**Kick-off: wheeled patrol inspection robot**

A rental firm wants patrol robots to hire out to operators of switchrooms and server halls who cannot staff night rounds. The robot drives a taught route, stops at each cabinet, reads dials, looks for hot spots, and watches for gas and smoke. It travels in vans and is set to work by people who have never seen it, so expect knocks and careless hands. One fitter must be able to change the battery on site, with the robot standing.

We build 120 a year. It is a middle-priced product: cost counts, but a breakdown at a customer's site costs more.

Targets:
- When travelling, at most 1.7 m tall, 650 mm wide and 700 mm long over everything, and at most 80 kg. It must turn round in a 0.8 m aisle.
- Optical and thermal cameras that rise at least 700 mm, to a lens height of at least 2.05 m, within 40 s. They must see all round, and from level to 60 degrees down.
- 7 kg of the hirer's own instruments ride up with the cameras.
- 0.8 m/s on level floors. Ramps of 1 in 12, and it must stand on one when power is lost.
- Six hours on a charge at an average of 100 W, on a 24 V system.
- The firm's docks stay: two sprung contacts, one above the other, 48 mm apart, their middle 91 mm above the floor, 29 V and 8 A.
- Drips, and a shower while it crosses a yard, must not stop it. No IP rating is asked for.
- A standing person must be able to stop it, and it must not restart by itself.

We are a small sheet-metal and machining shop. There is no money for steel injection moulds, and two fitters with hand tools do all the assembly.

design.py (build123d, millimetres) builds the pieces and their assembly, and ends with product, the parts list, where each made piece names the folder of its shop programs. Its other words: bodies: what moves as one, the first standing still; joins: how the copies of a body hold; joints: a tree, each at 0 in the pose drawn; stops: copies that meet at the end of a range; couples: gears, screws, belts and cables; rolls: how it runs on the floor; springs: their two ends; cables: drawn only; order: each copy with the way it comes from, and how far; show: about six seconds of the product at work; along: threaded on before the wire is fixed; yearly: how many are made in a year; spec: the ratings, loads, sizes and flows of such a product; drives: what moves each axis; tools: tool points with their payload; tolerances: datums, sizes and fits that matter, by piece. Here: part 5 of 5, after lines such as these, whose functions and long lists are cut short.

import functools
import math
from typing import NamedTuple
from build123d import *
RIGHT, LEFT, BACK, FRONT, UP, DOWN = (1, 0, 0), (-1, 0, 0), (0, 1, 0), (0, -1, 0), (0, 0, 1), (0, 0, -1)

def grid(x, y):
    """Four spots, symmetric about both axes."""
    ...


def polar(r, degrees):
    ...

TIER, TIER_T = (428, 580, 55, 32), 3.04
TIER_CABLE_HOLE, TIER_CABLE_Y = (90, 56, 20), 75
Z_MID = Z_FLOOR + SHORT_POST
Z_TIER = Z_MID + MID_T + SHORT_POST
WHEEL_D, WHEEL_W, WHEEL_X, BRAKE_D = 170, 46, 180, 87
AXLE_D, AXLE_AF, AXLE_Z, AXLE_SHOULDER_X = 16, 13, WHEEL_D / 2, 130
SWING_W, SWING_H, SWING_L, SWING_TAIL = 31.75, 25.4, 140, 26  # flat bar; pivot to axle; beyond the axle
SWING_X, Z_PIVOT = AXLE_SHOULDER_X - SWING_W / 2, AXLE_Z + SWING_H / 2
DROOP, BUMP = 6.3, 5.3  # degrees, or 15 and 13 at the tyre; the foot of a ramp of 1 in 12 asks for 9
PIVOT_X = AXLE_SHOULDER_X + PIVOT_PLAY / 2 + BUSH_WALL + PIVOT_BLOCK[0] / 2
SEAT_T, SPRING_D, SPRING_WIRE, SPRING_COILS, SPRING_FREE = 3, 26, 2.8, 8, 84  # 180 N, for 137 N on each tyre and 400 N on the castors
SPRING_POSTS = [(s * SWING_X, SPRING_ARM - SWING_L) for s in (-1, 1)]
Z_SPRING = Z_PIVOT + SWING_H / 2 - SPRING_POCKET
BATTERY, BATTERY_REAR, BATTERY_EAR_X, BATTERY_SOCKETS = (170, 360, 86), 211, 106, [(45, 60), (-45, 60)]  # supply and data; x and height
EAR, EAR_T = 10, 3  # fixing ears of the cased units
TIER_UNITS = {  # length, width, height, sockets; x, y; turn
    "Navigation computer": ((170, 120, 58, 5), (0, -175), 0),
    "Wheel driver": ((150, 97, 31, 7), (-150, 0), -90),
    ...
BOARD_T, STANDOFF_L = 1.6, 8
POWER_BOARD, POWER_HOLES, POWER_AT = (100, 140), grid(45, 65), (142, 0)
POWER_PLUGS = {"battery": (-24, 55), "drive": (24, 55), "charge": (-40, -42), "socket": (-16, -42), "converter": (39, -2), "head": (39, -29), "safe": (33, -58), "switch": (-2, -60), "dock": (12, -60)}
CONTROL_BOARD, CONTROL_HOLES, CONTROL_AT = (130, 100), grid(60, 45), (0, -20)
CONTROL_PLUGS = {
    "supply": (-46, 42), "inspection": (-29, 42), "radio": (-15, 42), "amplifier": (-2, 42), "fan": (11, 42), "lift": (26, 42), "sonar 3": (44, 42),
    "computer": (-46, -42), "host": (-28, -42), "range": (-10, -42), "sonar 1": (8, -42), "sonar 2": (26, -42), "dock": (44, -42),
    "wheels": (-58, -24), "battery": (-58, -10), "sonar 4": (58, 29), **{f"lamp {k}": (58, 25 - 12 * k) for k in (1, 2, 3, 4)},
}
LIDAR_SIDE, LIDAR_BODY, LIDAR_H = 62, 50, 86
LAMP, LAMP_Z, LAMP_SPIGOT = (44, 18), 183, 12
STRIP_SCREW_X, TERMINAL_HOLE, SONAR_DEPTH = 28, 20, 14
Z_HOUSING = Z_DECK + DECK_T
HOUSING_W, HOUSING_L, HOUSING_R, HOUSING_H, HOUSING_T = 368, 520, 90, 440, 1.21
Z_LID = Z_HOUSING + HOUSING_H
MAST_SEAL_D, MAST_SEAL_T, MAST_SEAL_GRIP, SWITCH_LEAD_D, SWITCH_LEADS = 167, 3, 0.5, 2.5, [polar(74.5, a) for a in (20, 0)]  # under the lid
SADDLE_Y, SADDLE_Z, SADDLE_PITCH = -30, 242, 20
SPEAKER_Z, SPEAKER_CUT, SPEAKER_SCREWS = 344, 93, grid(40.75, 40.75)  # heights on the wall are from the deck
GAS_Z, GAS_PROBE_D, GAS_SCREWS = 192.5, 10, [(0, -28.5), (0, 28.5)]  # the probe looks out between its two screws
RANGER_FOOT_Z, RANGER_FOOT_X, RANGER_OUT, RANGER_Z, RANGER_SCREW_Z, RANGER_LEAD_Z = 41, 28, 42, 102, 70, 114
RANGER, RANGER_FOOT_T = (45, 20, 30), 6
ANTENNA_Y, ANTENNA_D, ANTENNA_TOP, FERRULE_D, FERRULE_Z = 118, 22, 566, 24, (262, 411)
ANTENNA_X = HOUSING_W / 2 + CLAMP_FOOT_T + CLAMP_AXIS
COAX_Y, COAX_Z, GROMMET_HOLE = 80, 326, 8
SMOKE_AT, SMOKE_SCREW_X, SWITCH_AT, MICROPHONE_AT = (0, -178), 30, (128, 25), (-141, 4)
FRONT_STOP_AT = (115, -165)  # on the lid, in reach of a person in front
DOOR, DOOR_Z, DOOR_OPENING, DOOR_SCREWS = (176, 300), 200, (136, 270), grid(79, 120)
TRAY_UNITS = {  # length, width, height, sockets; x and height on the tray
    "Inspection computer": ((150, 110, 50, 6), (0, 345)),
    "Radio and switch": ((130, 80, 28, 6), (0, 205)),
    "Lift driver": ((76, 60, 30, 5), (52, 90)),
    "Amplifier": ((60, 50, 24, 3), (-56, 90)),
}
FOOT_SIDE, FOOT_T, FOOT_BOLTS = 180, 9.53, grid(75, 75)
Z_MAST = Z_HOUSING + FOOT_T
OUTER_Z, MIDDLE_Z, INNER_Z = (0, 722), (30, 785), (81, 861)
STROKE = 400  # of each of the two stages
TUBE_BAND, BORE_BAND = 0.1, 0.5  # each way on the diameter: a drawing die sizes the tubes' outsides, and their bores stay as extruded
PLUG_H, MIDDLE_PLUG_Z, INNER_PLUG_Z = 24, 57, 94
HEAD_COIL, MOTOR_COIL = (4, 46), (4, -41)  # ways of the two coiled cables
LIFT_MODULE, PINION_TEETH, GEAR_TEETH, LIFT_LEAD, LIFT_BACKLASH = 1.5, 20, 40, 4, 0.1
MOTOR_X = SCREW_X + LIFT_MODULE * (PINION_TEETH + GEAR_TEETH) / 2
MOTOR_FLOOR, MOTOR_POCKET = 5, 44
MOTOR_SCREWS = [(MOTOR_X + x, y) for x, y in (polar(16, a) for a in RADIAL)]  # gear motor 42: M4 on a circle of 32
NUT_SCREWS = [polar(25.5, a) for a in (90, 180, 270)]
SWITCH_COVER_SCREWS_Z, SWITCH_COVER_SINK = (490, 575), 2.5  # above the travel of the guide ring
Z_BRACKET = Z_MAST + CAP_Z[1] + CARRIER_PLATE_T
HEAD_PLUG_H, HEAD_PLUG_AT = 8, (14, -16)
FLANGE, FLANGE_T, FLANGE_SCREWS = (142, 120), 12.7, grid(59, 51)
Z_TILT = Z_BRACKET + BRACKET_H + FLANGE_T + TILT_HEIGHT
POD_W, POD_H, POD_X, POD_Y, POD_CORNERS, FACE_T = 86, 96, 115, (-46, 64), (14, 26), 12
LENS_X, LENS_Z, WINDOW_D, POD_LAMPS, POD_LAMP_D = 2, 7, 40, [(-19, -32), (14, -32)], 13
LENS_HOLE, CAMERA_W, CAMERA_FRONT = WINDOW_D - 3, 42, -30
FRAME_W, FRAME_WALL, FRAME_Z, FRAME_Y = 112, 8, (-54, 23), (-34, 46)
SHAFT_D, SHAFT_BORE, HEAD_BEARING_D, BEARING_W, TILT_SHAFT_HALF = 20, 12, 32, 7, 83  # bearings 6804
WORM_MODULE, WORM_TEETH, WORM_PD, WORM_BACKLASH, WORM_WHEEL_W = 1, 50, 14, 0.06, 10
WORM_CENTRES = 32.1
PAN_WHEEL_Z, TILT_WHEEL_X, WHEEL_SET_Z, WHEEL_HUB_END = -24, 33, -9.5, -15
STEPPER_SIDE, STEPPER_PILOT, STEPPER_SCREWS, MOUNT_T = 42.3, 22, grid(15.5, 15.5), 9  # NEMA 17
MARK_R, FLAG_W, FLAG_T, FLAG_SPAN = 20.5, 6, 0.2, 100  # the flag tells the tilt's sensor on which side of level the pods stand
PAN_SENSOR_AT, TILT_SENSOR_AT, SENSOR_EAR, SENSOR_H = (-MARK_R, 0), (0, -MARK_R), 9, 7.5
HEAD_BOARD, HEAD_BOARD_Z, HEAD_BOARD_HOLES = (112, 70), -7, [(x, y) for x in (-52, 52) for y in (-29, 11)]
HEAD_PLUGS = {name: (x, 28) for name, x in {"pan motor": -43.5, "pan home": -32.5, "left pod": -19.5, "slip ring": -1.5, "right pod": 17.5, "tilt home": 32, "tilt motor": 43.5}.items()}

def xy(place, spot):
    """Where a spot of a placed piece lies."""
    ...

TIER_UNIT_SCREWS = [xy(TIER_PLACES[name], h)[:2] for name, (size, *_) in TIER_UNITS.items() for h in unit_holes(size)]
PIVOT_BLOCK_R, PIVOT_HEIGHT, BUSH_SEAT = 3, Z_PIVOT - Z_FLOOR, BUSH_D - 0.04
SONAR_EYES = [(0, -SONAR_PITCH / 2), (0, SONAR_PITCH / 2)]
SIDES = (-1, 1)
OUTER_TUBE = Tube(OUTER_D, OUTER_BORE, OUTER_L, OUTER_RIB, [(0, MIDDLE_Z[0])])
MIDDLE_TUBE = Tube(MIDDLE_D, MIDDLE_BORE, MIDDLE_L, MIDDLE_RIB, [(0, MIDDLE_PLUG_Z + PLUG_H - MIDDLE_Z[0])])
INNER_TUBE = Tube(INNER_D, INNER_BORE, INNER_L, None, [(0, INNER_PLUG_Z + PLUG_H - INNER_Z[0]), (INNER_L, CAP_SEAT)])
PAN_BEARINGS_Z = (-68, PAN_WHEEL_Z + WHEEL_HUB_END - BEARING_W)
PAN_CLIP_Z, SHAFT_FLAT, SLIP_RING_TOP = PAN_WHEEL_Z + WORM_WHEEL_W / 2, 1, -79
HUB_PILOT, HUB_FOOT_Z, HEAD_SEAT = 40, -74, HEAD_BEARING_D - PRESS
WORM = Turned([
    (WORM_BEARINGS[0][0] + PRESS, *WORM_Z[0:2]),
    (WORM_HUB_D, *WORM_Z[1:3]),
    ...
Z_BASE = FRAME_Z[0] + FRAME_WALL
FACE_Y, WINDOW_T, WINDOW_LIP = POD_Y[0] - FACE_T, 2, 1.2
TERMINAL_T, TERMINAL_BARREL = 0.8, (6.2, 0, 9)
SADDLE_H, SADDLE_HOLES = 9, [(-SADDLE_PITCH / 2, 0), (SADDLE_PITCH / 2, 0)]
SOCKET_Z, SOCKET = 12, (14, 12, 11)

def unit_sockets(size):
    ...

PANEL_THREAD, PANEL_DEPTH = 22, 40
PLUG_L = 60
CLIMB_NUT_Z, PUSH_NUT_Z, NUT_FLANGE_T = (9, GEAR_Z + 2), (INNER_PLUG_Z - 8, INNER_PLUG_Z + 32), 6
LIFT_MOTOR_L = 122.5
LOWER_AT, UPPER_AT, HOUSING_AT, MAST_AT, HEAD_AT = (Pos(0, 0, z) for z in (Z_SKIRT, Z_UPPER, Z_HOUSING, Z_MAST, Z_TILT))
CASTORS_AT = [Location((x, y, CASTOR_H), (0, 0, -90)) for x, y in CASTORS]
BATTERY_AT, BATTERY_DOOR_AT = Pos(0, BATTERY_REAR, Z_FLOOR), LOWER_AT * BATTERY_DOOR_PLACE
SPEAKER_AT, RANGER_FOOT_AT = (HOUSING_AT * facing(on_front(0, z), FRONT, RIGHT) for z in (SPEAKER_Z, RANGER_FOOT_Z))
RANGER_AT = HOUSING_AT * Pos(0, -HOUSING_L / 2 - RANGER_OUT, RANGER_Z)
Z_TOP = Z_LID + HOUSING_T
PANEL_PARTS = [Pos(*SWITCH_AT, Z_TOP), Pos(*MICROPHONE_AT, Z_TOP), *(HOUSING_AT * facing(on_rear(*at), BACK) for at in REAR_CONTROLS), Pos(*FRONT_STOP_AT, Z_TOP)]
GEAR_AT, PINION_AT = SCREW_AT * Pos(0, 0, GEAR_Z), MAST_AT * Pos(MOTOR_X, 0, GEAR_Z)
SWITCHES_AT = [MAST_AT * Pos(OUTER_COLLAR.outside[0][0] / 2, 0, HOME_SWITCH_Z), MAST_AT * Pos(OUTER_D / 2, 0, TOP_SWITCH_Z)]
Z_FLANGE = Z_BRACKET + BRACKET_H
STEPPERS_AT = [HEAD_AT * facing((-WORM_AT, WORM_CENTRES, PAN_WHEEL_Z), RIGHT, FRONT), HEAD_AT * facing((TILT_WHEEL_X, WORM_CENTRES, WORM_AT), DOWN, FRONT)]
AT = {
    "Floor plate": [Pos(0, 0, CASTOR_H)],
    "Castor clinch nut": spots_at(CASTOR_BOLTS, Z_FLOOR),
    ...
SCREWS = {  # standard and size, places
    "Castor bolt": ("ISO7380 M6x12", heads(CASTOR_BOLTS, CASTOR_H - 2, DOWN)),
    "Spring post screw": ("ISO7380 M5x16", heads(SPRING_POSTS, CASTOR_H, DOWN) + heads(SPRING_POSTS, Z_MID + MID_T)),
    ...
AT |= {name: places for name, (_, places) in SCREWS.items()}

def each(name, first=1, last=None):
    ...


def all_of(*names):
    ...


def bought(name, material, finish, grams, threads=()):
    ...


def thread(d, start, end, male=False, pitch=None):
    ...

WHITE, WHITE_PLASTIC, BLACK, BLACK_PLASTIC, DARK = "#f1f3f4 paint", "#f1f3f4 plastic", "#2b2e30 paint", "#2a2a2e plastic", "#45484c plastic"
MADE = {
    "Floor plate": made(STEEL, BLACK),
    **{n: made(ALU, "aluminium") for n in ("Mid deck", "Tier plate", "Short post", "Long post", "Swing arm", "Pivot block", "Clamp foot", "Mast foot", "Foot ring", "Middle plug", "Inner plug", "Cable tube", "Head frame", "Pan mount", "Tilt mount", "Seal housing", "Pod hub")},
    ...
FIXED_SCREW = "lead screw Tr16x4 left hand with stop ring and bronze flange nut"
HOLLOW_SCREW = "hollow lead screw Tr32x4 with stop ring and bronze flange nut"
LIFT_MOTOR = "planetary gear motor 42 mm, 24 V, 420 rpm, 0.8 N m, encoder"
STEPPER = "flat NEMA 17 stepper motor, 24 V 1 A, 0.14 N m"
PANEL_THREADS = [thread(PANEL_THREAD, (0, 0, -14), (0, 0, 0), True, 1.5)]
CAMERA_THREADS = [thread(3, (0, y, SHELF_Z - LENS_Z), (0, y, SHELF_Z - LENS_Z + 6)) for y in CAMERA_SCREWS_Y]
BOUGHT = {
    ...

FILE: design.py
    "Gas sensor": bought("gas, temperature and humidity sensor 12 V 1 W, RS-485, with sintered through-wall probe", "ABS", "light grey plastic", 110, [thread(4, (x, y, 0), (x, y, 9)) for x, y in GAS_SCREWS]),
    "Range sensor": bought("infrared range and docking sensor 12 V 0.5 W", "ABS", DARK, 22),
    "Smoke detector": bought("optical smoke detector 12 V 0.1 W with base", "ABS", WHITE_PLASTIC, 130, [thread(4, (s * SMOKE_SCREW_X, 0, 0), (s * SMOKE_SCREW_X, 0, 10)) for s in SIDES]),
    "Main switch": bought("rotary switch 22 mm with knob, 24 V 10 A", "PA6", DARK, 45, PANEL_THREADS),
    "Microphone": bought("panel microphone 22 mm, 12 V 0.1 W", "aluminium", DARK, 30, PANEL_THREADS),
    "Emergency stop button": bought("one-piece emergency stop button 22 mm, 40 mm head, twist release, 2 NC", "PA6", "red plastic", 45, PANEL_THREADS),
    "Reset button": bought("push button 22 mm, 24 V, 1 NO", "PA6", "blue plastic", 25, PANEL_THREADS),
    "Charging socket": bought("keyed charging socket 22 mm with cap, 2 ways, 30 V 5 A", "PA6", "black plastic", 25, PANEL_THREADS),
    "Panel nut": bought("panel nut M22 x 1.5", "PA6", "black plastic", 2, [thread(PANEL_THREAD, (0, 0, 0), (0, 0, 5), False, 1.5)]),
    "Antenna": bought("glass-fibre rod antenna 2.4 GHz with N plug", "glass fibre", "#c3d0d2 plastic", 150),
    "Fixed lead screw": bought(FIXED_SCREW, "steel C45", "steel", 540, [thread(6, (0, 0, 1 - FOOT_T), (0, 0, 17 - FOOT_T))]),
    "Climbing nut": bought(FIXED_SCREW, "bronze", "bronze", 130),
    "Hollow lead screw": bought(HOLLOW_SCREW, "steel C45", "steel", 1400),
    "Pushing nut": bought(HOLLOW_SCREW, "bronze", "bronze", 250, [thread(4, (x, y, INNER_PLUG_Z), (x, y, PUSH_NUT_Z[0])) for x, y in NUT_SCREWS]),
    **{n: bought("shaft end washer 6.4 x 22 x 4, hardened", "steel", "blackened steel", 11) for n in ("Lead screw washer", "Pin washer")},
    "Lift bearing inner ring": {"bought": "BEARING 6805"},
    "Lift bearing outer ring": {"bought": "BEARING 6805"},
    "Lift motor": bought(LIFT_MOTOR, "steel", "steel", 650, [thread(4, (x - MOTOR_X, y, 0), (x - MOTOR_X, y, -8)) for x, y in MOTOR_SCREWS]),
    "Lift motor shaft": bought(LIFT_MOTOR, "steel C45", "steel", 12),
    "Magnet": {"bought": "MAGNET 6x4"},
    "Magnetic limit switch": bought("magnetic limit switch 24 V 0.1 A", "PA6", BLACK_PLASTIC, 5),
    "Slip ring": bought("capsule slip ring 22 mm, 4 ways of 2 A and 100BASE-TX Ethernet", "PA6", "black plastic", 25),
    "Head plug": bought("keyed bulkhead plug and socket 22 mm, 4 ways of 5 A and 2 screened Ethernet pairs", "PA6", "white plastic", 22, PANEL_THREADS),
    "Pan seal": bought("lip seal G 25 x 32 x 4, NBR", "rubber NBR", "black rubber", 2),
    "Tilt seal": bought("lip seal G 20 x 26 x 4, NBR", "rubber NBR", "black rubber", 1.5),
    "Head bearing inner ring": {"bought": "BEARING 6804"},
    "Head bearing outer ring": {"bought": "BEARING 6804"},
    "Circlip": bought("shaft circlip DIN 471 20 x 1.2, groove 19 x 1.3", "spring steel", "blackened spring steel", 1.3) | {"flexible": True},
    "Stepper motor": bought(STEPPER, "steel", "black paint", 126, [thread(3, (x, y, 0), (x, y, -4.5)) for x, y in STEPPER_SCREWS]),
    "Stepper shaft": bought(STEPPER, "stainless steel 303", "ground steel", 4),
    "Home sensor": bought("reflective optical home switch 3.3 V", "PC", "black plastic", 1),
    "Thermal camera": bought("thermal camera 384 x 288 with sealed germanium lens, 12 V 2 W", "aluminium", "aluminium", 150, CAMERA_THREADS),
    "Zoom camera": bought("network zoom block camera 4 MP, 12 V 4 W, with second video input and RS-485 for pan and tilt", "aluminium", "black paint", 190, CAMERA_THREADS),
    "Glass window": bought("coated glass window 40 x 2", "glass", "#2c3044 plastic", 6),
    "Pod lamp": bought("white LED lamp 10 mm with bezel, 12 V 1 W", "PC", "#e8eadc plastic", 2),
    **{name: {"bought": size, "finish": "stainless steel"} for name, (size, _) in SCREWS.items()},
}

BODIES = {
    "chassis": ["Floor plate-1"],
    **{f"castor fork {k}": [f"Castor fork-{k}"] for k in (1, 2, 3, 4)},
    **{f"castor wheel {k}": [f"Castor wheel-{k}"] for k in (1, 2, 3, 4)},
    **{f"{side} arm": [*(f"{name}-{k}" for name in ("Swing arm", "Pivot pin", "Pin washer", "Pin screw", "Axle clamp", "Hub motor stator", "Wheel brake")), *each("Axle screw", 4 * k - 3, 4 * k)] for k, side in ((1, "left"), (2, "right"))},
    **{f"{side} wheel": [f"Hub motor rotor-{k}", f"Tyre-{k}"] for k, side in ((1, "left"), (2, "right"))},
    "middle stage": all_of("Middle tube", "Middle plug", "Middle guide ring", "Middle ring screw", "Middle collar", "Middle collar screw", "Middle bush", "Middle wiper", "Magnet", "Lift motor", "Lift motor screw", "Lift bearing outer ring", "Cable tube", "Cable bush") + ["Cable gland-3"],
    "lift screw": all_of("Hollow lead screw", "Climbing nut", "Climbing nut screw", "Lift gear", "Gear set screw", "Lift bearing inner ring"),
    "lift rotor": all_of("Lift motor shaft", "Lift pinion", "Pinion set screw"),
    "top stage": [
        *all_of("Inner tube", "Inner plug", "Inner guide ring", "Inner ring screw", "Pushing nut", "Pushing nut screw", "Mast cap", "Cap screw", "Carrier plate", "Carrier screw", "Head plug", "Head bracket", "Gusset", "Bracket clinch nut", "Bracket screw"),
        *all_of("Head flange", "Flange screw", "Head foot", "Head foot screw", "Pan spindle", "Spindle screw", "Slip ring", "Slip ring set screw"),
        *each("Head bearing inner ring", 1, 2), "Worm wheel-1", "Wheel set screw-1", "Circlip-1", "Panel nut-7",
    ],
    "head": [
        *all_of("Head frame", "Pan hub", "Hub screw", "Pan seal", "Tilt seal", "Head bearing outer ring", "Stepper motor", "Stepper screw", "Pan mount", "Tilt mount", "Mount screw"),
        *all_of("Mount dowel", "Worm bearing outer ring", "Steady bearing outer ring", "Worm shim", "Seal housing", "O-ring", "Bowl tape", "Hood tape", "Short tape"),
        *all_of("Home sensor", "Sensor screw", "Head board", "Head bowl", "Head visor", "Head hood", "Bowl screw", "Cover screw"), *each("Board screw", 9), "Standoff-9",
    ],
    **{f"{axis} rotor": [f"{name}-{k}" for name in ("Stepper shaft", "Worm", "Worm set screw", "Worm bearing inner ring", "Steady bearing inner ring")] for k, axis in ((1, "pan"), (2, "tilt"))},
    "pods": [
        *all_of("Tilt shaft", "Shaft grommet", "Pod hub", "Pod screw", "Pod set screw", "Left pod", "Right pod", "Thermal face", "Zoom face", "Face screw", "Thermal camera", "Zoom camera", "Camera screw", "Glass window", "Pod lamp"),
        *all_of("Pod gasket", "Lens gasket", "Home flag"), *each("Head bearing inner ring", 3), "Worm wheel-2", "Wheel set screw-2", *each("Circlip", 2),
    ],
}


def joined(names, other, how):
    return [[c, other, how] for c in names]


JOINS = [
    *([f"{name}-{k}", f"Pivot block-{(k + 1) // 2}", "press"] for name in ("Pivot bush", "Pivot dowel") for k in (1, 2, 3, 4)),
    *([f"Bump buffer-{k}", f"Spring post-{k}", "press"] for k in (1, 2)),
    *joined([*all_of("Corner lamp", "Door boss"), "Charging bezel-1"], "Lower shell-1", "glue"),
    *joined(each("Ultrasonic sensor"), "Upper shell-1", "glue"),
    ["Rim-1", "Upper shell-1", "glue"],
    *([insert, block, "press"] for insert, block in zip(each("Shell insert"), all_of("Shell block", "Door boss"))),  # heat-set: the knurl melts its way in
    *joined(each("Castor clinch nut"), "Floor plate-1", "press"),
    *([nut, bracket, "press"] for nut, bracket in zip(each("Angle clinch nut"), each("Angle bracket"))),
    ["Edge strip-1", "Tier plate-1", "glue"],
    ["Shaft grommet-1", "Tilt shaft-1", "glue"],
    *([f"Battery pad-{k}", f"Battery strap-{k}", "glue"] for k in (1, 2)),
    *joined(["Lid-1", "Hatch frame-1"], "Housing wall-1", "weld"),  # TIG, ground flush
    ["Hatch frame-1", "Lid-1", "weld"],
    ["Mast seal-1", "Lid-1", "glue"],
    ["Hatch gasket-1", "Hatch-1", "glue"],
    ["Wall tape-1", "Deck-1", "glue"],
    *joined(each("Wall clinch nut"), "Housing wall-1", "press"),
    *joined(each("Gusset"), "Head bracket-1", "weld"),  # TIG
    *joined(each("Bracket clinch nut"), "Head bracket-1", "press"),
    *joined(each("Magnet"), "Middle tube-1", "glue"),
    ["Cable tube-1", "Middle plug-1", "glue"],
    ["Cable bush-1", "Middle plug-1", "press"],
    ["Cable bush-2", "Cable tube-1", "press"],
    *([f"Antenna clamp-{k}", f"Antenna-{(k + 1) // 2}", "clamp"] for k in (1, 2, 3, 4)),
    *joined(each("Lift bearing inner ring"), "Hollow lead screw-1", "press"),
    *joined(each("Lift bearing outer ring"), "Middle plug-1", "glue"),  # retaining compound
    *joined([*each("Head bearing outer ring", 1, 2), "Pan seal-1"], "Pan hub-1", "press"),
    *joined(each("Head bearing outer ring", 3), "Head frame-1", "press"),
    *joined(each("Mount dowel"), "Head frame-1", "press"),
    *([f"{name} bearing inner ring-{k}", f"Worm-{k}", "press"] for name in ("Worm", "Steady") for k in (1, 2)),
    *([f"Tilt seal-{k}", f"Seal housing-{k}", "press"] for k in (1, 2)),
    ["Home flag-1", "Worm wheel-2", "glue"],
    ["Bowl tape-1", "Head bowl-1", "glue"],
    *joined(all_of("Hood tape", "Short tape"), "Head hood-1", "glue"),
    *joined(["Pod gasket-1", "Lens gasket-1"], "Thermal face-1", "glue"),
    ["Circlip-1", "Pan spindle-1", "snap"],
    *joined(each("Circlip", 2), "Tilt shaft-1", "snap"),
    *joined(["Pod gasket-2", "Glass window-1", *each("Pod lamp")], "Zoom face-1", "glue"),
]


def joint(name, kind, on, moves, at, axis, **more):
    return {"name": name, "type": kind, "on": on, "moves": moves, "at": list(at), "axis": list(axis), **more}


JOINTS = [
    *(joint(f"{side} suspension", "hinge", "chassis", f"{side} arm", (s * PIVOT_X, -SWING_L, Z_PIVOT), RIGHT, range=[-DROOP, BUMP], holds_by="load") for s, side in zip(SIDES, ("left", "right"))),
    *(joint(f"{side} wheel", "hinge", f"{side} arm", f"{side} wheel", (s * WHEEL_X, 0, AXLE_Z), RIGHT) for s, side in zip(SIDES, ("left", "right"))),
    *(joint(f"castor swivel {k}", "hinge", "chassis", f"castor fork {k}", p.position, UP) for k, p in enumerate(CASTORS_AT, 1)),
    *(joint(f"castor wheel {k}", "hinge", f"castor fork {k}", f"castor wheel {k}", p.position, RIGHT) for k, p in enumerate(AT["Castor wheel"], 1)),
    joint("lift", "slide", "chassis", "middle stage", (0, 0, Z_MAST + OUTER_Z[1]), UP, range=[0, STROKE]),
    joint("lift screw", "hinge", "middle stage", "lift screw", GEAR_AT.position, UP),
    joint("lift rotor", "hinge", "middle stage", "lift rotor", PINION_AT.position, UP),
    joint("lift top stage", "slide", "middle stage", "top stage", (0, 0, Z_MAST + MIDDLE_Z[1]), UP, range=[0, STROKE]),
    joint("pan", "hinge", "top stage", "head", (0, 0, Z_TILT + FRAME_Z[0]), UP),
    joint("pan rotor", "hinge", "head", "pan rotor", STEPPERS_AT[0].position, RIGHT),
    joint("tilt", "hinge", "head", "pods", (0, 0, Z_TILT), RIGHT, range=[-90, 90]),
    joint("tilt rotor", "hinge", "head", "tilt rotor", STEPPERS_AT[1].position, DOWN),
]
COUPLES = [
    {"follows": "lift screw", "drive": "lift", "ratio": -360 / LIFT_LEAD, "between": ["Climbing nut-1", "Fixed lead screw-1"], "unit": True},
    {"follows": "lift top stage", "drive": "lift screw", "ratio": -LIFT_LEAD / 360, "between": ["Pushing nut-1", "Hollow lead screw-1"], "unit": True},
    {"follows": "lift rotor", "drive": "lift screw", "ratio": -GEAR_TEETH / PINION_TEETH, "between": ["Lift pinion-1", "Lift gear-1"]},
    {"follows": "pan rotor", "drive": "pan", "ratio": -WORM_TEETH, "between": ["Worm-1", "Worm wheel-1"]},
    {"follows": "tilt rotor", "drive": "tilt", "ratio": WORM_TEETH, "between": ["Worm-2", "Worm wheel-2"]},
]
STOPS = [
    *({"joint": f"{side} suspension", "at": -DROOP, "between": [f"Swing arm-{k}", "Floor plate-1"]} for k, side in ((1, "left"), (2, "right"))),
    *({"joint": f"{side} suspension", "at": BUMP, "between": [f"Swing arm-{k}", f"Bump buffer-{k}"]} for k, side in ((1, "left"), (2, "right"))),
    {"joint": "lift", "at": 0, "between": ["Middle tube-1", "Foot ring-1"]},
    {"joint": "lift", "at": STROKE, "between": ["Climbing nut-1", "Fixed lead screw-1"]},
]


def put(names, way=UP, travel=60):
    """One step: a name stands for all its copies."""
    names = [names] if isinstance(names, str) else names
    return [{"put": [c for n in names for c in (each(n) if n in AT else [n])], "from": list(way), "travel": travel}]


def axially(name, first=1, last=None, travel=30, back=False):
    """Steps for copies that come in along their own axes, as screws do."""
    ways = {}
    for copy, place in zip(each(name, first, last), AT[name][first - 1:]):
        ways.setdefault(tuple(round(-v if back else v, 4) + 0.0 for v in Plane(place).z_dir), []).append(copy)
    return [step for way, names in ways.items() for step in put(names, way, travel)]


def group(name, *steps):
    return [{"group": name, "steps": [s for some in steps for s in some]}]


def start(*names):
    return [{"put": put(names)[0]["put"]}]


def bearing(kind, k, way):
    return put([f"{kind} bearing inner ring-{k}", f"{kind} bearing outer ring-{k}"], way, 30)


def wheel_steps(k, s):
    return [
        *group(f"pivot {k}", start(f"Pivot block-{k}"), axially("Pivot bush", 2 * k - 1, 2 * k), put(each("Pivot dowel", 2 * k - 1, 2 * k), DOWN)),
        *put(f"@pivot {k}"), *axially("Pivot block screw", 4 * k - 3, 4 * k),
        *group(f"wheel {k}", start(f"Swing arm-{k}"), put([f"{name}-{k}" for name in ("Hub motor stator", "Wheel brake", "Hub motor rotor", "Tyre")], DOWN, 40), put(f"Axle clamp-{k}", DOWN), axially("Axle screw", 4 * k - 3, 4 * k, 40)),
        *put(f"@wheel {k}", UP, 200), *axially("Pivot pin", k, k, 100), *axially("Pin washer", k, k), *axially("Pin screw", k, k),
    ]


def head_drive(k, mount):
    """The worm goes in from the motor's side, with both its bearings on."""
    ahead = [round(v) for v in Plane(STEPPERS_AT[k - 1]).z_dir]
    behind = [-v for v in ahead]
    return group(
        f"{mount} drive",
        start(f"{mount.capitalize()} mount"), group(f"{mount} worm", start(f"Worm-{k}"), bearing("Worm", k, behind), bearing("Steady", k, ahead)), put(f"@{mount} worm", behind),
        put(f"Worm shim-{k}", behind), put([f"Stepper motor-{k}", f"Stepper shaft-{k}"], behind), axially("Stepper screw", 4 * k - 3, 4 * k, 50), axially("Worm set screw", k, k),
    ) + put(f"@{mount} drive", BACK) + axially("Mount dowel", 2 * k - 1, 2 * k, back=True) + axially("Mount screw", 2 * k - 1, 2 * k)


def seal_steps(k, s):
    return group(f"seal {k}", start(f"Seal housing-{k}"), put(f"Tilt seal-{k}", (s, 0, 0)), put(f"O-ring-{k}", (s, 0, 0))) + put(f"@seal {k}", (s, 0, 0), 30)


def bracket_steps(first, last):
    return [s for k in range(first, last + 1) for s in group(f"bracket {k}", start(f"Angle bracket-{k}"), axially("Angle clinch nut", k, k)) + put(f"@bracket {k}")] + axially("Angle screw", 2 * first - 1, 2 * last)


def pod_steps(k, s, pod, face, camera, fittings):
    return [
        *group(pod, start(pod), [{"put": [f"Pod hub-{k}"], "path": [[4 * s, 0, 0], [0, -90, 0]]}], axially("Pod screw", 3 * k - 2, 3 * k)),
        *put(f"@{pod}", (s, 0, 0), 30), *axially("Pod set screw", k, k),
        *group(face, start(face), put(f"Pod gasket-{k}", BACK, 130), fittings, put(camera, BACK, 130), axially("Camera screw", 2 * k - 1, 2 * k)),
        *put(f"@{face}", FRONT, 130), *axially("Face screw", 2 * k - 1, 2 * k),
    ]


ORDER = [
    # Running gear
    *start("Floor plate"), *put("Castor clinch nut"),
    *(s for k in (1, 2, 3, 4) for s in put([f"Castor plate-{k}", f"Castor fork-{k}", f"Castor wheel-{k}"], DOWN)), *axially("Castor bolt"),
    *put(each("Short post", 1, 4)), *axially("Post screw", 1, 4), *bracket_steps(1, 2),
    *(s for k in (1, 2) for s in group(f"strap {k}", start(f"Battery strap-{k}"), put(f"Battery pad-{k}", DOWN, 130)) + put(f"@strap {k}", UP, 130)), *axially("Strap screw"),
    *wheel_steps(1, -1), *wheel_steps(2, 1), *put("Spring post"), *axially("Spring post screw", 1, 2), *put("Wheel spring", UP, 70), *put("Bump buffer"), *put("Spring seat"),
    *axially("Post stud", 1, 4), *put("Mid deck"), *axially("Spring post screw", 3), *put(each("Short post", 5)), *axially("Post stud", 5),
    # Shells and chassis electronics
    *group(
        "lower tier",
        start("Lower shell"), *(group(f"door boss {k}", start(f"Door boss-{k}"), axially("Shell insert", k + 4, k + 4)) + put(f"@door boss {k}", FRONT) for k in (1, 2)),
        axially("Corner lamp"), axially("Charging bezel"), axially("Charging block"), axially("Contact strip"), axially("Contact screw"), axially("Ring terminal"), axially("Terminal screw"),
        put("Tier plate"), put("Edge strip", DOWN), axially("Neck screw"),
    ),
    *put("@lower tier", UP, 300), *(s for k in (1, 2) for s in put([f"Lidar-{k}", f"Lidar window-{k}"], UP, 110)), *axially("Lidar screw", travel=70),
    *(s for k in (1, 2, 3, 4) for s in group(f"shell block {k}", start(f"Shell block-{k}"), axially("Shell insert", k, k)) + put(f"@shell block {k}")), *axially("Block screw"),
    *put(list(TIER_UNITS)), *axially("Unit screw with thread lock", 1, len(TIER_UNIT_SCREWS)), *put(each("Standoff", 1, 8)), *put(["Power board", "Controller board"]), *axially("Board screw", 1, 8), *put("Long post"),
    *put("Deck"), *axially("Post screw", 5),
    *put("Wall tape"), *bracket_steps(3, 8),
    *group("upper tier", start("Upper shell"), axially("Ultrasonic sensor"), put("Rim")),
    *put("@upper tier", UP, 220), *axially("Shell screw"),
    # Mast, from the screws outward
    *group(
        "mast",
        start("Middle plug"), put(["Cable gland-3", "Cable bush-1"], DOWN), put(["Lift motor", "Lift motor shaft"]), axially("Lift motor screw"),
        group("hollow screw", start("Hollow lead screw", "Pushing nut"), bearing("Lift", 2, DOWN)), put("@hollow screw", UP, 200), bearing("Lift", 1, DOWN),
        put("Lift gear", DOWN), axially("Gear set screw"), put("Lift pinion", DOWN), axially("Pinion set screw"),
        put(["Fixed lead screw", "Climbing nut"], DOWN, 460), axially("Climbing nut screw"), put("Inner plug", UP, 460), axially("Pushing nut screw"), put("Cable tube", UP, 80), put("Cable bush-2"),
        put("Inner tube", UP, 480), put("Inner guide ring", UP, 790), axially("Inner ring screw"),
        group("middle tube", start("Middle tube"), axially("Magnet")), put("@middle tube", UP, 850), put("Middle guide ring", DOWN, 90), axially("Middle ring screw"),
        group("mast foot", start("Mast foot"), axially("Cable gland", 1, 2), put("Foot ring"), axially("Foot ring screw")), put("@mast foot", DOWN), put("Lead screw washer", DOWN), axially("Lead screw bolt"),
        put("Outer tube", UP, 880), axially("Outer tube screw"),
    ),
    *put("@mast"), *axially("Mast bolt"),
    *group("tray", start("Electronics tray"), put(list(TRAY_UNITS), BACK), axially("Unit screw with thread lock", len(TIER_UNIT_SCREWS) + 1)),
    *put("@tray"), *axially("Tray screw"), *put("Mast brace", UP, 460), *axially("Brace screw"),
    # Housing
    *group(
        "housing",
        start("Housing wall"), put("Hatch frame"), put("Lid"), put("Mast seal", DOWN), axially("Wall clinch nut"), axially("Grommet"), put("Cable saddle", LEFT), axially("Saddle screw"),
        put("Speaker", FRONT), axially("Speaker screw"), put("Grille", FRONT), axially("Grille screw", travel=70), put("Gas sensor", BACK), axially("Gas sensor screw"),
        put("Sensor bracket", FRONT), axially("Sensor bracket screw"), put("Range sensor", FRONT), axially("Range sensor screw"),
        put("Smoke detector"), axially("Detector screw"), put(["Main switch", "Microphone", "Emergency stop button-2"]), put(["Emergency stop button-1", "Reset button", "Charging socket"], BACK), axially("Panel nut", 1, 6, 50),
        axially("Clamp foot"), axially("Antenna clamp"), put("Antenna", UP, 200), axially("Clamp screw", travel=70),
    ),
    *put("@housing", UP, 900), *axially("Housing screw"), *group("hatch", start("Hatch"), put("Hatch gasket", DOWN)), *put("@hatch"), *axially("Hatch screw"),
    *group("door", start("Service door"), put("Fan", FRONT), axially("Fan screw")), *put("@door", BACK), *axially("Door screw"),
    # Top of the mast
    *put("Outer bush", UP, 160), *put("Outer wiper", UP, 160), *put("Outer collar", UP, 220), *axially("Outer collar screw"),
    *put("Middle bush", UP, 100), *put("Middle wiper", UP, 100), *put("Middle collar", UP, 100), *axially("Middle collar screw"),
    *put("Mast cap"), *axially("Cap screw"),
    *put("Magnetic limit switch", RIGHT), *axially("Switch screw"), {"put": ["Switch cover-1"], "path": [[20, 0, 0], [0, 0, 600]]}, *axially("Switch cover screw"),
    *group("carrier", start("Carrier plate"), put("Head plug"), axially("Panel nut", 7, travel=50)), *put("@carrier"), *axially("Carrier screw"),
    # Head
    *group(
        "head",
        start("Pan hub"), bearing("Head", 1, DOWN), bearing("Head", 2, UP), put("Pan seal", DOWN), put("Head frame"), axially("Hub screw"),
        put("Standoff-9"), put("Home sensor-1"), axially("Sensor screw", 1, 1), put("Home sensor-2", LEFT, 20), axially("Sensor screw", 2),
        group("spindle", start("Pan spindle"), put("Slip ring", DOWN), axially("Slip ring set screw")), put("@spindle", DOWN, 100),
        put("Worm wheel-1"), axially("Wheel set screw", 1, 1), put("Circlip-1"),
        bearing("Head", 3, LEFT), bearing("Head", 4, RIGHT), group("tilt wheel", start("Worm wheel-2"), put("Home flag", RIGHT)), put("@tilt wheel"), put("Tilt shaft", LEFT, 180), axially("Circlip", 2, travel=40), axially("Wheel set screw", 2),
        put("Shaft grommet", FRONT), head_drive(1, "pan"), head_drive(2, "tilt"),
        put("Head board", FRONT), axially("Board screw", 9), seal_steps(1, -1), seal_steps(2, 1),
        group("bowl", start("Head bowl"), put("Bowl tape")), put("@bowl", DOWN, 100), axially("Bowl screw"), put("Head visor", FRONT, 90),
        group("hood", start("Head hood"), put(["Hood tape", "Short tape"], FRONT, 90)), [{"put": ["@hood"], "path": [[0, 25, 0], [0, 0, 130]]}], axially("Cover screw"),
        put("Head foot", DOWN),
        group("head bracket", start("Head bracket"), put("Gusset"), axially("Bracket clinch nut", travel=20), put("Head flange"), axially("Flange screw")),
        put("@head bracket", DOWN), axially("Spindle screw"), axially("Head foot screw"),
        pod_steps(1, -1, "Left pod", "Thermal face", "Thermal camera", put("Lens gasket", BACK, 130)),
        pod_steps(2, 1, "Right pod", "Zoom face", "Zoom camera", put("Glass window", BACK, 130) + put("Pod lamp", FRONT)),
    ),
    *put("@head"), *axially("Bracket screw"),
    # The battery slides in from the rear, and is plugged in through its door
    *put("Battery", BACK, 460), *axially("Battery screw"), *axially("Battery door"), *axially("Battery door screw"),
]

SEATS = {  # bored, turned and drawn to these bands, so that their fits hold
    "Pivot block": [{"at": [0, 0, PIVOT_HEIGHT], "size": "JS7"}],
    "Pan hub": [{"at": [HEAD_SEAT / 2, 0, z + BEARING_W / 2], "size": "JS6"} for z in PAN_BEARINGS_Z],
    "Pan spindle": [{"at": [SHAFT_D / 2, 0, PAN_BEARINGS_Z[0] + BEARING_W / 2], "size": "h6"}],
    "Head frame": [{"at": [s * (FRAME_W - BEARING_W) / 2, 0, 0], "size": "JS6"} for s in SIDES],
    "Worm": [{"at": [d / 2, 0, (low + high) / 2], "size": "h6"} for d, low, high in (WORM.outside[0], WORM.outside[-1])],
    **{
        f"{name} tube": [{"at": [-d / 2, 0, tube.length / 2], "size": [-band, band]} for d, band in ((tube.d, TUBE_BAND), (tube.bore, BORE_BAND))]
        for name, tube in (("Outer", OUTER_TUBE), ("Middle", MIDDLE_TUBE), ("Inner", INNER_TUBE))
    },
}
DOWELLED = [["Head frame", "Pan mount"], ["Head frame", "Tilt mount"], ["Floor plate", "Pivot block"]]

# Rails
#   24 V, 30 A   battery -> power board; its main relay is switched by the main switch
#   24 V, 20 A   power board -> safety relay -> wheel driver, lift driver and the steppers' rail; either stop button opens both of its
#                channels, which bids the drivers brake at once, by a pair in their supply cables, and cuts their power a second
#                later; the steppers' rail opens at once, and the controller senses that. Only the reset button closes them again
#   24 V, 2 A    steppers' rail: safety relay -> fuse on the power board -> mast junction -> coiled cable -> slip ring -> head board
#   24 V, 1 A    power board -> the same way -> head board, which makes 12 V 1 A for the cameras and 3.3 V
#   29 V, 8 A    charging strips, or 5 A from the charging socket -> diodes and fuse on the power board -> battery; a flat or
#                switched-off robot charges, and strips and socket are dead without a charger
#   12 V, 10 A   power board -> converter -> controller board -> fuses -> computers, radio, amplifier, fan, lamps, sensors
# Each plug on the power and controller boards is coded, by pins left out and holes blanked, to take only its own lead.
# Drivers and inputs
#   hub motors and encoders: wheel driver (CAN)      lift motor, encoder and limit switches: lift driver (CAN)
#   wheel brakes, 24 V 0.8 A each: the wheel driver's brake outputs; without power their springs hold 2 x 4 N m, and a ramp of 1 in 12
#   asks for 2 x 2.6. The wheel driver ramps at 1.2 m/s2 and never brakes with more than the rated 5 N m; it keeps to 0.3 m/s
#   backward, and unless the lift driver's lead says "mast down"
#   steppers, home switches and pod lamps: head board (RS-485 from the zoom camera)      battery's state of charge: controller board (CAN)
#   thermal camera -> zoom camera -> Ethernet through slip ring, coiled cable and mast junction -> switch -> inspection computer
#   ultrasonic sensors, range sensor, corner lamps and fan: controller board      lidars, supply and data: navigation computer
#   gas sensor, smoke detector and microphone: inspection computer      speaker: amplifier      antennas: radio
#   The lead screws and the worms hold by themselves, so lift, pan and tilt have no brakes.
LEAD, BEND = 26, 3.6  # straight length behind a plug; bend radius in diameters
Z_UNITS, Z_PLUGS = Z_TIER + TIER_T, Z_TIER + TIER_T + STANDOFF_L + BOARD_T + 4


def cable(d, *legs, finish="black rubber"):
    """A cable round corner points; a body's name says what carries the points after it."""
    body, corners = "chassis", []
    for leg in legs:
        if isinstance(leg, str):
            body = leg
        else:
            corners += [(body, Vector(p)) for p in (leg if isinstance(leg, list) else [leg])]
    runs = [b - a for (_, a), (_, b) in zip(corners, corners[1:])]
    room = [r.length * (0.98 if k in (0, len(runs) - 1) else 0.5) for k, r in enumerate(runs)]
    points = [(*corners[0], runs[0])]
    for k, (body, p) in enumerate(corners[1:-1]):
        back = min(BEND * d * math.tan(math.radians(max(runs[k].get_angle(runs[k + 1]), 20) / 2)), room[k], room[k + 1])
        for way, side in ((runs[k], -1), (runs[k + 1], 1)):
            if (p + way.normalized() * side * back - points[-1][1]).length > 0.2:
                points.append((body, p + way.normalized() * side * back, way))
    points.append((*corners[-1], runs[-1]))
    return {"d": d, "finish": finish, "through": [[b, [round(v, 2) for v in p], [round(v, 3) for v in w.normalized()]] for b, p, w in points]}


def port(place, spot, way, lead=LEAD):
    """The end of a cable in a piece, and the first corner outside."""
    return [xy(place, spot), xy(place, Vector(spot) + Vector(way) * lead)]


def socket(name, k):
    size = (TIER_UNITS | TRAY_UNITS)[name][0]
    x, y, z = unit_sockets(size)[k]
    return port(AT[name][0], (x, y - SOCKET[1] / 2, z), BACK)


def power(name):
    return [(POWER_AT[0] + POWER_PLUGS[name][0], POWER_AT[1] + POWER_PLUGS[name][1], Z_PLUGS)]


def control(name):
    return [(CONTROL_AT[0] + CONTROL_PLUGS[name][0], CONTROL_AT[1] + CONTROL_PLUGS[name][1], Z_PLUGS)]


def over(a, height, b):
    """From one end up to a height above the tier plate, across, and on to the other end."""
    z = Z_UNITS + height
    return [*a, (*a[-1][:2], z), (*b[-1][:2], z), *b[::-1]]


def to_tier_hole(a, x, y, z):
    """From an end in the lower tier to the foot of its way up through the tier plate."""
    return [*a, (x, TIER_CABLE_Y + y, z)]


def behind_tray(name, k, y):
    """From a socket on the tray to the top of its way down through the deck."""
    end, (x, _, z) = socket(name, k)
    return [end, (x, end[1], z), (x, y, z)]


def round_tray(name, k, y, x):
    """From a socket on the tray round its edge into the front of the housing."""
    *start, (_, _, z) = behind_tray(name, k, y)
    return [*start, (start[0][0], y, z), (x, y, z), (x, 60, z)]


def mast_coil(r, span, angles):
    """Wide turns round the mast's axis, from one bearing to another; they open as a stage rises."""
    steps = round(abs(angles[1] - angles[0]) / 30)
    return [(*polar(r, angles[0] + (angles[1] - angles[0]) * k / steps), Z_MAST + span[0] + (span[1] - span[0]) * k / steps) for k in range(steps + 1)]


def across(below, turns, above):
    """A coil that hangs between two bodies."""
    return [below, turns[:len(turns) // 2], above, turns[len(turns) // 2:]]


def wheel_lead(s, x, y, at_hole, height, k):
    """From the brake's case in a loop to the rear, and up beside the battery."""
    end, out = ((s * x, u, AXLE_Z + v) for u, v in (polar(BRAKE_D / 2, 30), polar(y, 30)))
    up = (s * (BATTERY[0] / 2 + 8), out[1], out[2] + 4)
    return ["left arm" if s < 0 else "right arm", end, out, "chassis", over(to_tier_hole([up, (*up[:2], 206)], s * at_hole[0], at_hole[1], 206), height, socket("Wheel driver", k))]


def battery_lead(k, at_hole, height, plug):
    """The plug is on the pack's rear face, right behind the door."""
    end, out = port(BATTERY_AT, (BATTERY_SOCKETS[k][0], EAR_T - 6, BATTERY_SOCKETS[k][1]), BACK, 39)
    return over(to_tier_hole([end, out, (*out[:2], 196)], *at_hole, 196), height, plug)


def charge_lead(s):
    x, (end, out) = -s * STRIP_SCREW_X, port(AT["Ring terminal"][s > 0], TERMINAL_BARREL, UP, 18)
    plug = Vector(power("charge")[0]) + (0, 2.1 * s, 0)
    return over(to_tier_hole([end, out, (x, out[1], 145), (x, -163, 145), (x, -163, 204)], x * 0.8, -9, 204), 56 + 3 * s, [tuple(plug)])


def lidar_lead(k):
    s = 1 - 2 * k
    start = port(AT["Lidar"][k], (*polar(-s * LIDAR_SIDE / 2, -45), 16), (*polar(-s, -45), 0), 50)
    return over(to_tier_hole([*start, (s * 60, -s * 140, 222)], s * 12, 3, 222), 44 + 4 * s, socket("Navigation computer", 3 - 3 * k + (k == 0)))


def lamp_lead(k):
    sx, sy = grid(1, 1)[k]
    end, out = port(AT["Corner lamp"][k], (0, 0, -8), DOWN, 7)
    start = [end, out, (out[0] - 38 * sx, out[1] + 38 * sy * 0.35, LAMP_Z), (sx * 60, sy * 262, LAMP_Z + 6), (sx * 60, sy * 150, 200)]
    return over(to_tier_hole(start, sx * (22 + 5 * sy), 15, 200), 84 + 3 * k, control(f"lamp {k + 1}"))

def sonar_lead(k):
    start = port(AT["Ultrasonic sensor"][k], (*SONAR_EYES[1], -SONAR_DEPTH), DOWN, 14)
    return over(start, 98 + 3 * k, control(f"sonar {k + 1}"))


def head_plug(name, height=40):
    """From a plug on the head board over the board's upper edge."""
    x, y = HEAD_PLUGS[name][0], FRAME_Y[0] - BOARD_T - 2.4
    return [(x, y, HEAD_BOARD_Z + HEAD_PLUGS[name][1]), (x, y, height), (x, y + 18, height)]


def in_head(*points):
    return [xy(HEAD_AT, p) for p in points]


def pod_lead(name, s, z, *end):
    """It comes to the shaft from the side, which leaves slack for the whole tilt."""
    *start, (_, _, top) = head_plug(name)
    return ["head", in_head(*start, (s * 24, -22, top), (s * 24, -24, z), (s * 4, -24, z)), "pods", in_head((s * 4, 0.5, z), *end)]


def coax(s, *loop):
    wall = (s * (HOUSING_W / 2 + 22), COAX_Y, Z_HOUSING + COAX_Z)
    start = round_tray("Radio and switch", 5 * (s > 0), 150, s * 142)[:-1]
    return [*start, (s * 142, COAX_Y, start[-1][2]), (s * 142, *wall[1:]), wall, *loop, (s * ANTENNA_X, ANTENNA_Y, Z_HOUSING + FERRULE_Z[0] - PLUG_L)]


def under_panel(k, lead=LEAD):
    return port(PANEL_PARTS[k], (0, 0, -PANEL_DEPTH), DOWN, lead)


def switch_lead(k, *way):
    start = behind_tray("Lift driver", 3, 150)
    return [xy(SWITCHES_AT[k], (4, 0, -10)), *way, (110, 70 - 100 * k, way[-1][2]), (150, 70 + 6 * k, start[-1][2] + 60), (150, 70 + 6 * k, start[-1][2]), (150, 150, start[-1][2]), *start[::-1]]


MOTOR_TURNS, LOWER_TURNS, UPPER_TURNS = mast_coil(41, (8, 24), (-115, -1495)), mast_coil(52, (16, 31), (120, 1130)), mast_coil(42, (585, 770), (125, 2765))
CAMERA_SIDE, SADDLE_X = POD_X + LENS_X - CAMERA_W / 2, HOUSING_W / 2 - HOUSING_T - SADDLE_H / 2
POD_LAMP_BACKS = [(POD_X + x, FACE_Y + 10, z) for x, z in POD_LAMPS]
POD_LAMP_CORES = ((1, "red rubber"), (-1, "black rubber"))


def pod_lamp_core(s):
    """One of the two cores from the head board through the tilt shaft to the first lamp."""
    start, z = [Vector(p) + (3.5 * s, 0, 0) for p in head_plug("right pod")], 0.8 * s - 2
    way = [(4, 0.5, z), (86.5, 0, z), (86.5, -28, z - 6), (86.5, -30, POD_LAMPS[0][1] + 3.5 * s), *(Vector(POD_LAMP_BACKS[0]) + (0, y, 3.5 * s) for y in (10, 0))]
    return ["head", in_head(*start, (start[-1].X, -21, z), (4, -21, z)), "pods", in_head(*way)]


CABLES = [
    # Supply
    cable(8, battery_lead(0, (0, -13), 62, power("battery")), finish="red rubber"),
    cable(3, battery_lead(1, (0, 15), 36, control("battery")), finish="violet rubber"),
    cable(6, over(power("drive"), 66, socket("Safety relay", 0)), finish="red rubber"),
    cable(6, over(socket("Safety relay", 2), 60, socket("Wheel driver", 0)), finish="red rubber"),
    cable(5, over(socket("Safety relay", 1), 104, behind_tray("Lift driver", 0, 170)), finish="red rubber"),
    cable(5, over(socket("Safety relay", 3), 112, under_panel(2, 24))),
    cable(3, port(PANEL_PARTS[2], (6, 0, -PANEL_DEPTH), DOWN, 16), under_panel(3, 16)[::-1]),
    cable(3, [(x + 6, y, z) for x, y, z in under_panel(2, 16)], (150, 204, 815), (172, 150, 815), (172, FRONT_STOP_AT[1], 815), under_panel(5, 20)[::-1]),  # the stop buttons are in series
    cable(4, over(socket("Safety relay", 4), 72, power("safe")), finish="red rubber"),
    cable(5, over(power("socket"), 108, under_panel(4, 24)), finish="red rubber"),
    cable(4, over(power("switch"), 120, [(60, -150, Z_HOUSING + 150)]), [(SADDLE_X, y, Z_HOUSING + SADDLE_Z) for y in (-90, SWITCH_AT[1])], under_panel(0, 90)[::-1]),
    cable(5, over(power("converter"), 78, socket("Converter", 0)), finish="red rubber"),
    cable(5, over(socket("Converter", 1), 52, control("supply")), finish="yellow rubber"),
    *(cable(4, charge_lead(s), finish="red rubber" if s > 0 else "black rubber") for s in SIDES),
    cable(3, over(power("dock"), 40, control("dock"))),
    cable(4, over(control("computer"), 50, socket("Navigation computer", 1)), finish="yellow rubber"),
    cable(4, over(control("inspection"), 116, behind_tray("Inspection computer", 2, 205)), finish="yellow rubber"),
    cable(3, over(control("radio"), 120, behind_tray("Radio and switch", 1, 185)), finish="yellow rubber"),
    cable(3, over(control("amplifier"), 124, behind_tray("Amplifier", 2, 165)), finish="yellow rubber"),
    cable(3, over(control("fan"), 128, [*port(AT["Fan"][0], (-20, -40, 12), FRONT, 20), (20, 225, Z_HOUSING + DOOR_Z - 30)])),
    # Drives
    *(cable(5, *wheel_lead(s, 146, 84, (32, -9), 74 + 6 * s, 1 + (s > 0))) for s in SIDES),
    *(cable(3, *wheel_lead(s, 137, 96, (37, 3), 64 + 4 * s, 5 + (s > 0))) for s in SIDES),
    cable(3, over(socket("Wheel driver", 4), 148, behind_tray("Lift driver", 4, 162))),
    cable(4, over(control("wheels"), 44, socket("Wheel driver", 3)), finish="violet rubber"),
    cable(4, over(control("lift"), 132, behind_tray("Lift driver", 1, 180)), finish="violet rubber"),
    cable(
        4, over(behind_tray("Lift driver", 2, 190), 92, [(*MOTOR_COIL, MOTOR_TURNS[0][2])]), *across("chassis", MOTOR_TURNS, "middle stage"), (*MOTOR_COIL, MOTOR_TURNS[-1][2]),
        [xy(MAST_AT, p) for p in ((*MOTOR_COIL, 87.5), (MOTOR_X + 17, -18, 87.5), (MOTOR_X + 17, -18, 212), (MOTOR_X - 4, 4, 212), (MOTOR_X - 4, 4, MIDDLE_PLUG_Z + MOTOR_FLOOR + LIFT_MOTOR_L))],
    ),
    cable(SWITCH_LEAD_D, switch_lead(0, (80, 0, 1080), (86, 14, 1020), (83, 22, 930), (*SWITCH_LEADS[0], 900), (*SWITCH_LEADS[0], Z_LID - 6.5))),
    cable(SWITCH_LEAD_D, switch_lead(1, *((SWITCH_LEADS[1][0], y, Z_MAST + SWITCH_COVER_SCREWS_Z[0] + z) for y, z in ((0, 16), (6.5, 6), (6.5, -6), (0, -20))), (*SWITCH_LEADS[1], Z_LID - 40))),
    # Data and sensors
    cable(4, over(control("host"), 46, socket("Navigation computer", 2)), finish="blue rubber"),
    cable(4, over(socket("Navigation computer", 3), 136, behind_tray("Radio and switch", 2, 195)), finish="blue rubber"),
    cable(4, behind_tray("Radio and switch", 3, 175), behind_tray("Inspection computer", 3, 175)[::-1], finish="blue rubber"),
    cable(4, over(socket("Mast junction", 2), 140, behind_tray("Radio and switch", 4, 222)), finish="blue rubber"),
    cable(3, behind_tray("Inspection computer", 1, 175), behind_tray("Amplifier", 1, 175)[::-1]),
    *(cable(4, lidar_lead(k), finish="blue rubber") for k in (0, 1)),
    *(cable(2, lamp_lead(k)) for k in range(4)),
    *(cable(3, sonar_lead(k)) for k in range(4)),
    cable(3, round_tray("Amplifier", 0, 155, -145), (-145, -150, Z_HOUSING + SPEAKER_Z), port(SPEAKER_AT, (0, 0, -37), DOWN)[::-1]),
    cable(3, round_tray("Inspection computer", 0, 172, -141)[:-1], (*MICROPHONE_AT, Z_HOUSING + 270), under_panel(1)[:1]),
    cable(3, round_tray("Inspection computer", 4, 180, 158), (158, -100, Z_HOUSING + 380), (*SMOKE_AT, Z_HOUSING + 400), (*SMOKE_AT, Z_TOP)),
    cable(3, round_tray("Inspection computer", 5, 172, 150), (110, -150, Z_HOUSING + 220), port(AT["Gas sensor"][0], (0, 27, 28), UP)[::-1]),
    cable(
        2.5, over(control("range"), 144, [(0, -200, Z_HOUSING + RANGER_LEAD_Z)]), (0, -HOUSING_L / 2 - 12, Z_HOUSING + RANGER_LEAD_Z),
        (-18, -276, 600), (-36, -294, 592), (-15, -302, 563), xy(RANGER_AT, (-15, 0, RANGER[2] / 2)),
    ),
    *(cable(4, coax(s, (s * 212, 82, 720), (s * 212, 84, 600), (s * 214, 92, 566), (s * ANTENNA_X, ANTENNA_Y - 6, 566), (s * ANTENNA_X, ANTENNA_Y, 600))) for s in SIDES),
    # Up the mast and through the head
    cable(4, over(power("head"), 48, socket("Mast junction", 0)), finish="red rubber"),
    cable(
        6, over(socket("Mast junction", 1), 96, [(*HEAD_COIL, LOWER_TURNS[0][2])]), *across("chassis", LOWER_TURNS, "middle stage"), [(*HEAD_COIL, z) for z in (LOWER_TURNS[-1][2], UPPER_TURNS[0][2])],
        *across("middle stage", UPPER_TURNS, "top stage"), port(AT["Head plug"][0], (0, 0, -PANEL_DEPTH), DOWN, 50)[::-1],
    ),
    *(
        cable(2, "top stage", port(AT["Head plug"][0], (3 * s, 0, HEAD_PLUG_H), UP, 12), (32 + 3 * s, -36, Z_BRACKET + 4), (18 + 3 * s, -52, Z_BRACKET + 16), (3 * s, -28, Z_BRACKET + 30), (3 * s, 0, Z_BRACKET + 30), xy(HEAD_AT, (3 * s, 0, SLIP_RING_TOP - 28)), finish=f"{colour} rubber")
        for s, colour in ((-1, "white"), (1, "red"))
    ),
    cable(2.5, "head", in_head(*head_plug("slip ring"), (0, -20, -14), (0, 1, -14), (0, 0, SLIP_RING_TOP + 8))),
    cable(2.5, "head", in_head(*head_plug("pan motor")[:2], (-43, WORM_CENTRES, 40), (-43, WORM_CENTRES, PAN_WHEEL_Z + STEPPER_SIDE / 2))),
    cable(2.5, "head", in_head(*head_plug("tilt motor", 43)[:2], (HEAD_PLUGS["tilt motor"][0], WORM_CENTRES - STEPPER_SIDE / 2, 43))),
    cable(1.5, "head", in_head(*head_plug("pan home"), (HEAD_PLUGS["pan home"][0], -20, Z_BASE + 12), (-MARK_R, -12, Z_BASE + 12), (-MARK_R, -4, Z_BASE + 12))),
    cable(1.5, "head", in_head(*head_plug("tilt home"), (32, -22, 28), (43, -22, 15), (43, -22, TILT_SENSOR_AT[1]), (43, -4, TILT_SENSOR_AT[1]))),
    cable(2.5, *pod_lead("left pod", -1, 0, (-CAMERA_SIDE, 0, 0))),
    cable(2.5, *pod_lead("right pod", 1, 1.5, (CAMERA_SIDE, 0, 1.5))),
    cable(2, "head", in_head((2.5, 0, SLIP_RING_TOP + 8), (2.5, 1, -13.5), (9, -30, -13.5), (9, -30, 0)), "pods", in_head((9, -2.5, 0), (CAMERA_SIDE, -2.5, 0)), finish="blue rubber"),
    cable(2, "pods", in_head((-CAMERA_SIDE, 3.5, 0), (CAMERA_SIDE, 3.5, 0))),
    *(cable(1.2, *pod_lamp_core(s), finish=colour) for s, colour in POD_LAMP_CORES),
    *(cable(1.2, "pods", in_head(*(Vector(back) + (0, y, 3.5 * s) for back, ys in zip(POD_LAMP_BACKS, ((0, 13), (13, 0))) for y in ys)), finish=colour) for s, colour in POD_LAMP_CORES),
]

product = {
    "name": "Wheeled patrol inspection robot",
    "yearly": 120,
    "pieces": {name: {"folder": name.lower().replace(" ", "_"), **words} for name, words in MADE.items()} | BOUGHT,
    "bodies": BODIES,
    "joins": JOINS,
    "joints": JOINTS,
    "couples": COUPLES,
    "stops": STOPS,
    "springs": [{"copy": f"Wheel spring-{k}", "from": ["chassis", [x, y, Z_MID - SEAT_T]], "to": ["left arm" if x < 0 else "right arm", [x, y, Z_SPRING]]} for k, (x, y) in enumerate(SPRING_POSTS, 1)],
    "rolls": {"along": list(FRONT), "wheels": [["left wheel", "Tyre-1"], ["right wheel", "Tyre-2"], *([f"castor wheel {k}", f"Castor wheel-{k}"] for k in (1, 2, 3, 4))]},
    "drives": [
        *({"joint": f"{side} wheel", "by": [f"Hub motor stator-{k}", f"Hub motor rotor-{k}"], "rated": 5, "peak": 12, "speed": 675, "brake": True} for k, side in ((1, "left"), (2, "right"))),
        # 0.8 N m x 2 on both screws at 28 % efficiency; the head rises twice as fast as the middle stage
        {"joint": "lift", "by": ["Lift motor-1", "Lift motor shaft-1"], "rated": 650, "peak": 1300, "speed": 14},
        # half of 0.14 N m x 50 at 40 % efficiency
        {"joint": "pan", "by": ["Stepper motor-1", "Stepper shaft-1"], "rated": 1.4, "peak": 2.4, "speed": 35},
        {"joint": "tilt", "by": ["Stepper motor-2", "Stepper shaft-2"], "rated": 1.4, "peak": 2.4, "speed": 30},
    ],
    "tools": [{"on": "Head flange-1", "at": [0, 0, Z_FLANGE + FLANGE_T], "payload_kg": 7}],
    "tolerances": {name: {"features": features} for name, features in SEATS.items()} | {"together": DOWELLED},
    "cables": CABLES,
    "order": ORDER,
    "show": [
        {"move": {"roll": 500}, "seconds": 1.5},
        {"move": {"lift": STROKE}, "seconds": 2},
        {"move": {"pan": 70, "tilt": 30}, "seconds": 1},
        {"light": True, "seconds": 0.5},
        {"move": {"pan": -70, "tilt": -40}, "seconds": 1.5},
        {"move": {"pan": 0, "tilt": 0, "lift": 0}, "seconds": 1.5},
    ],
    "spec": {"grams": 60000, "volts": 24, "watts": 100, "run_hours": 6},
}
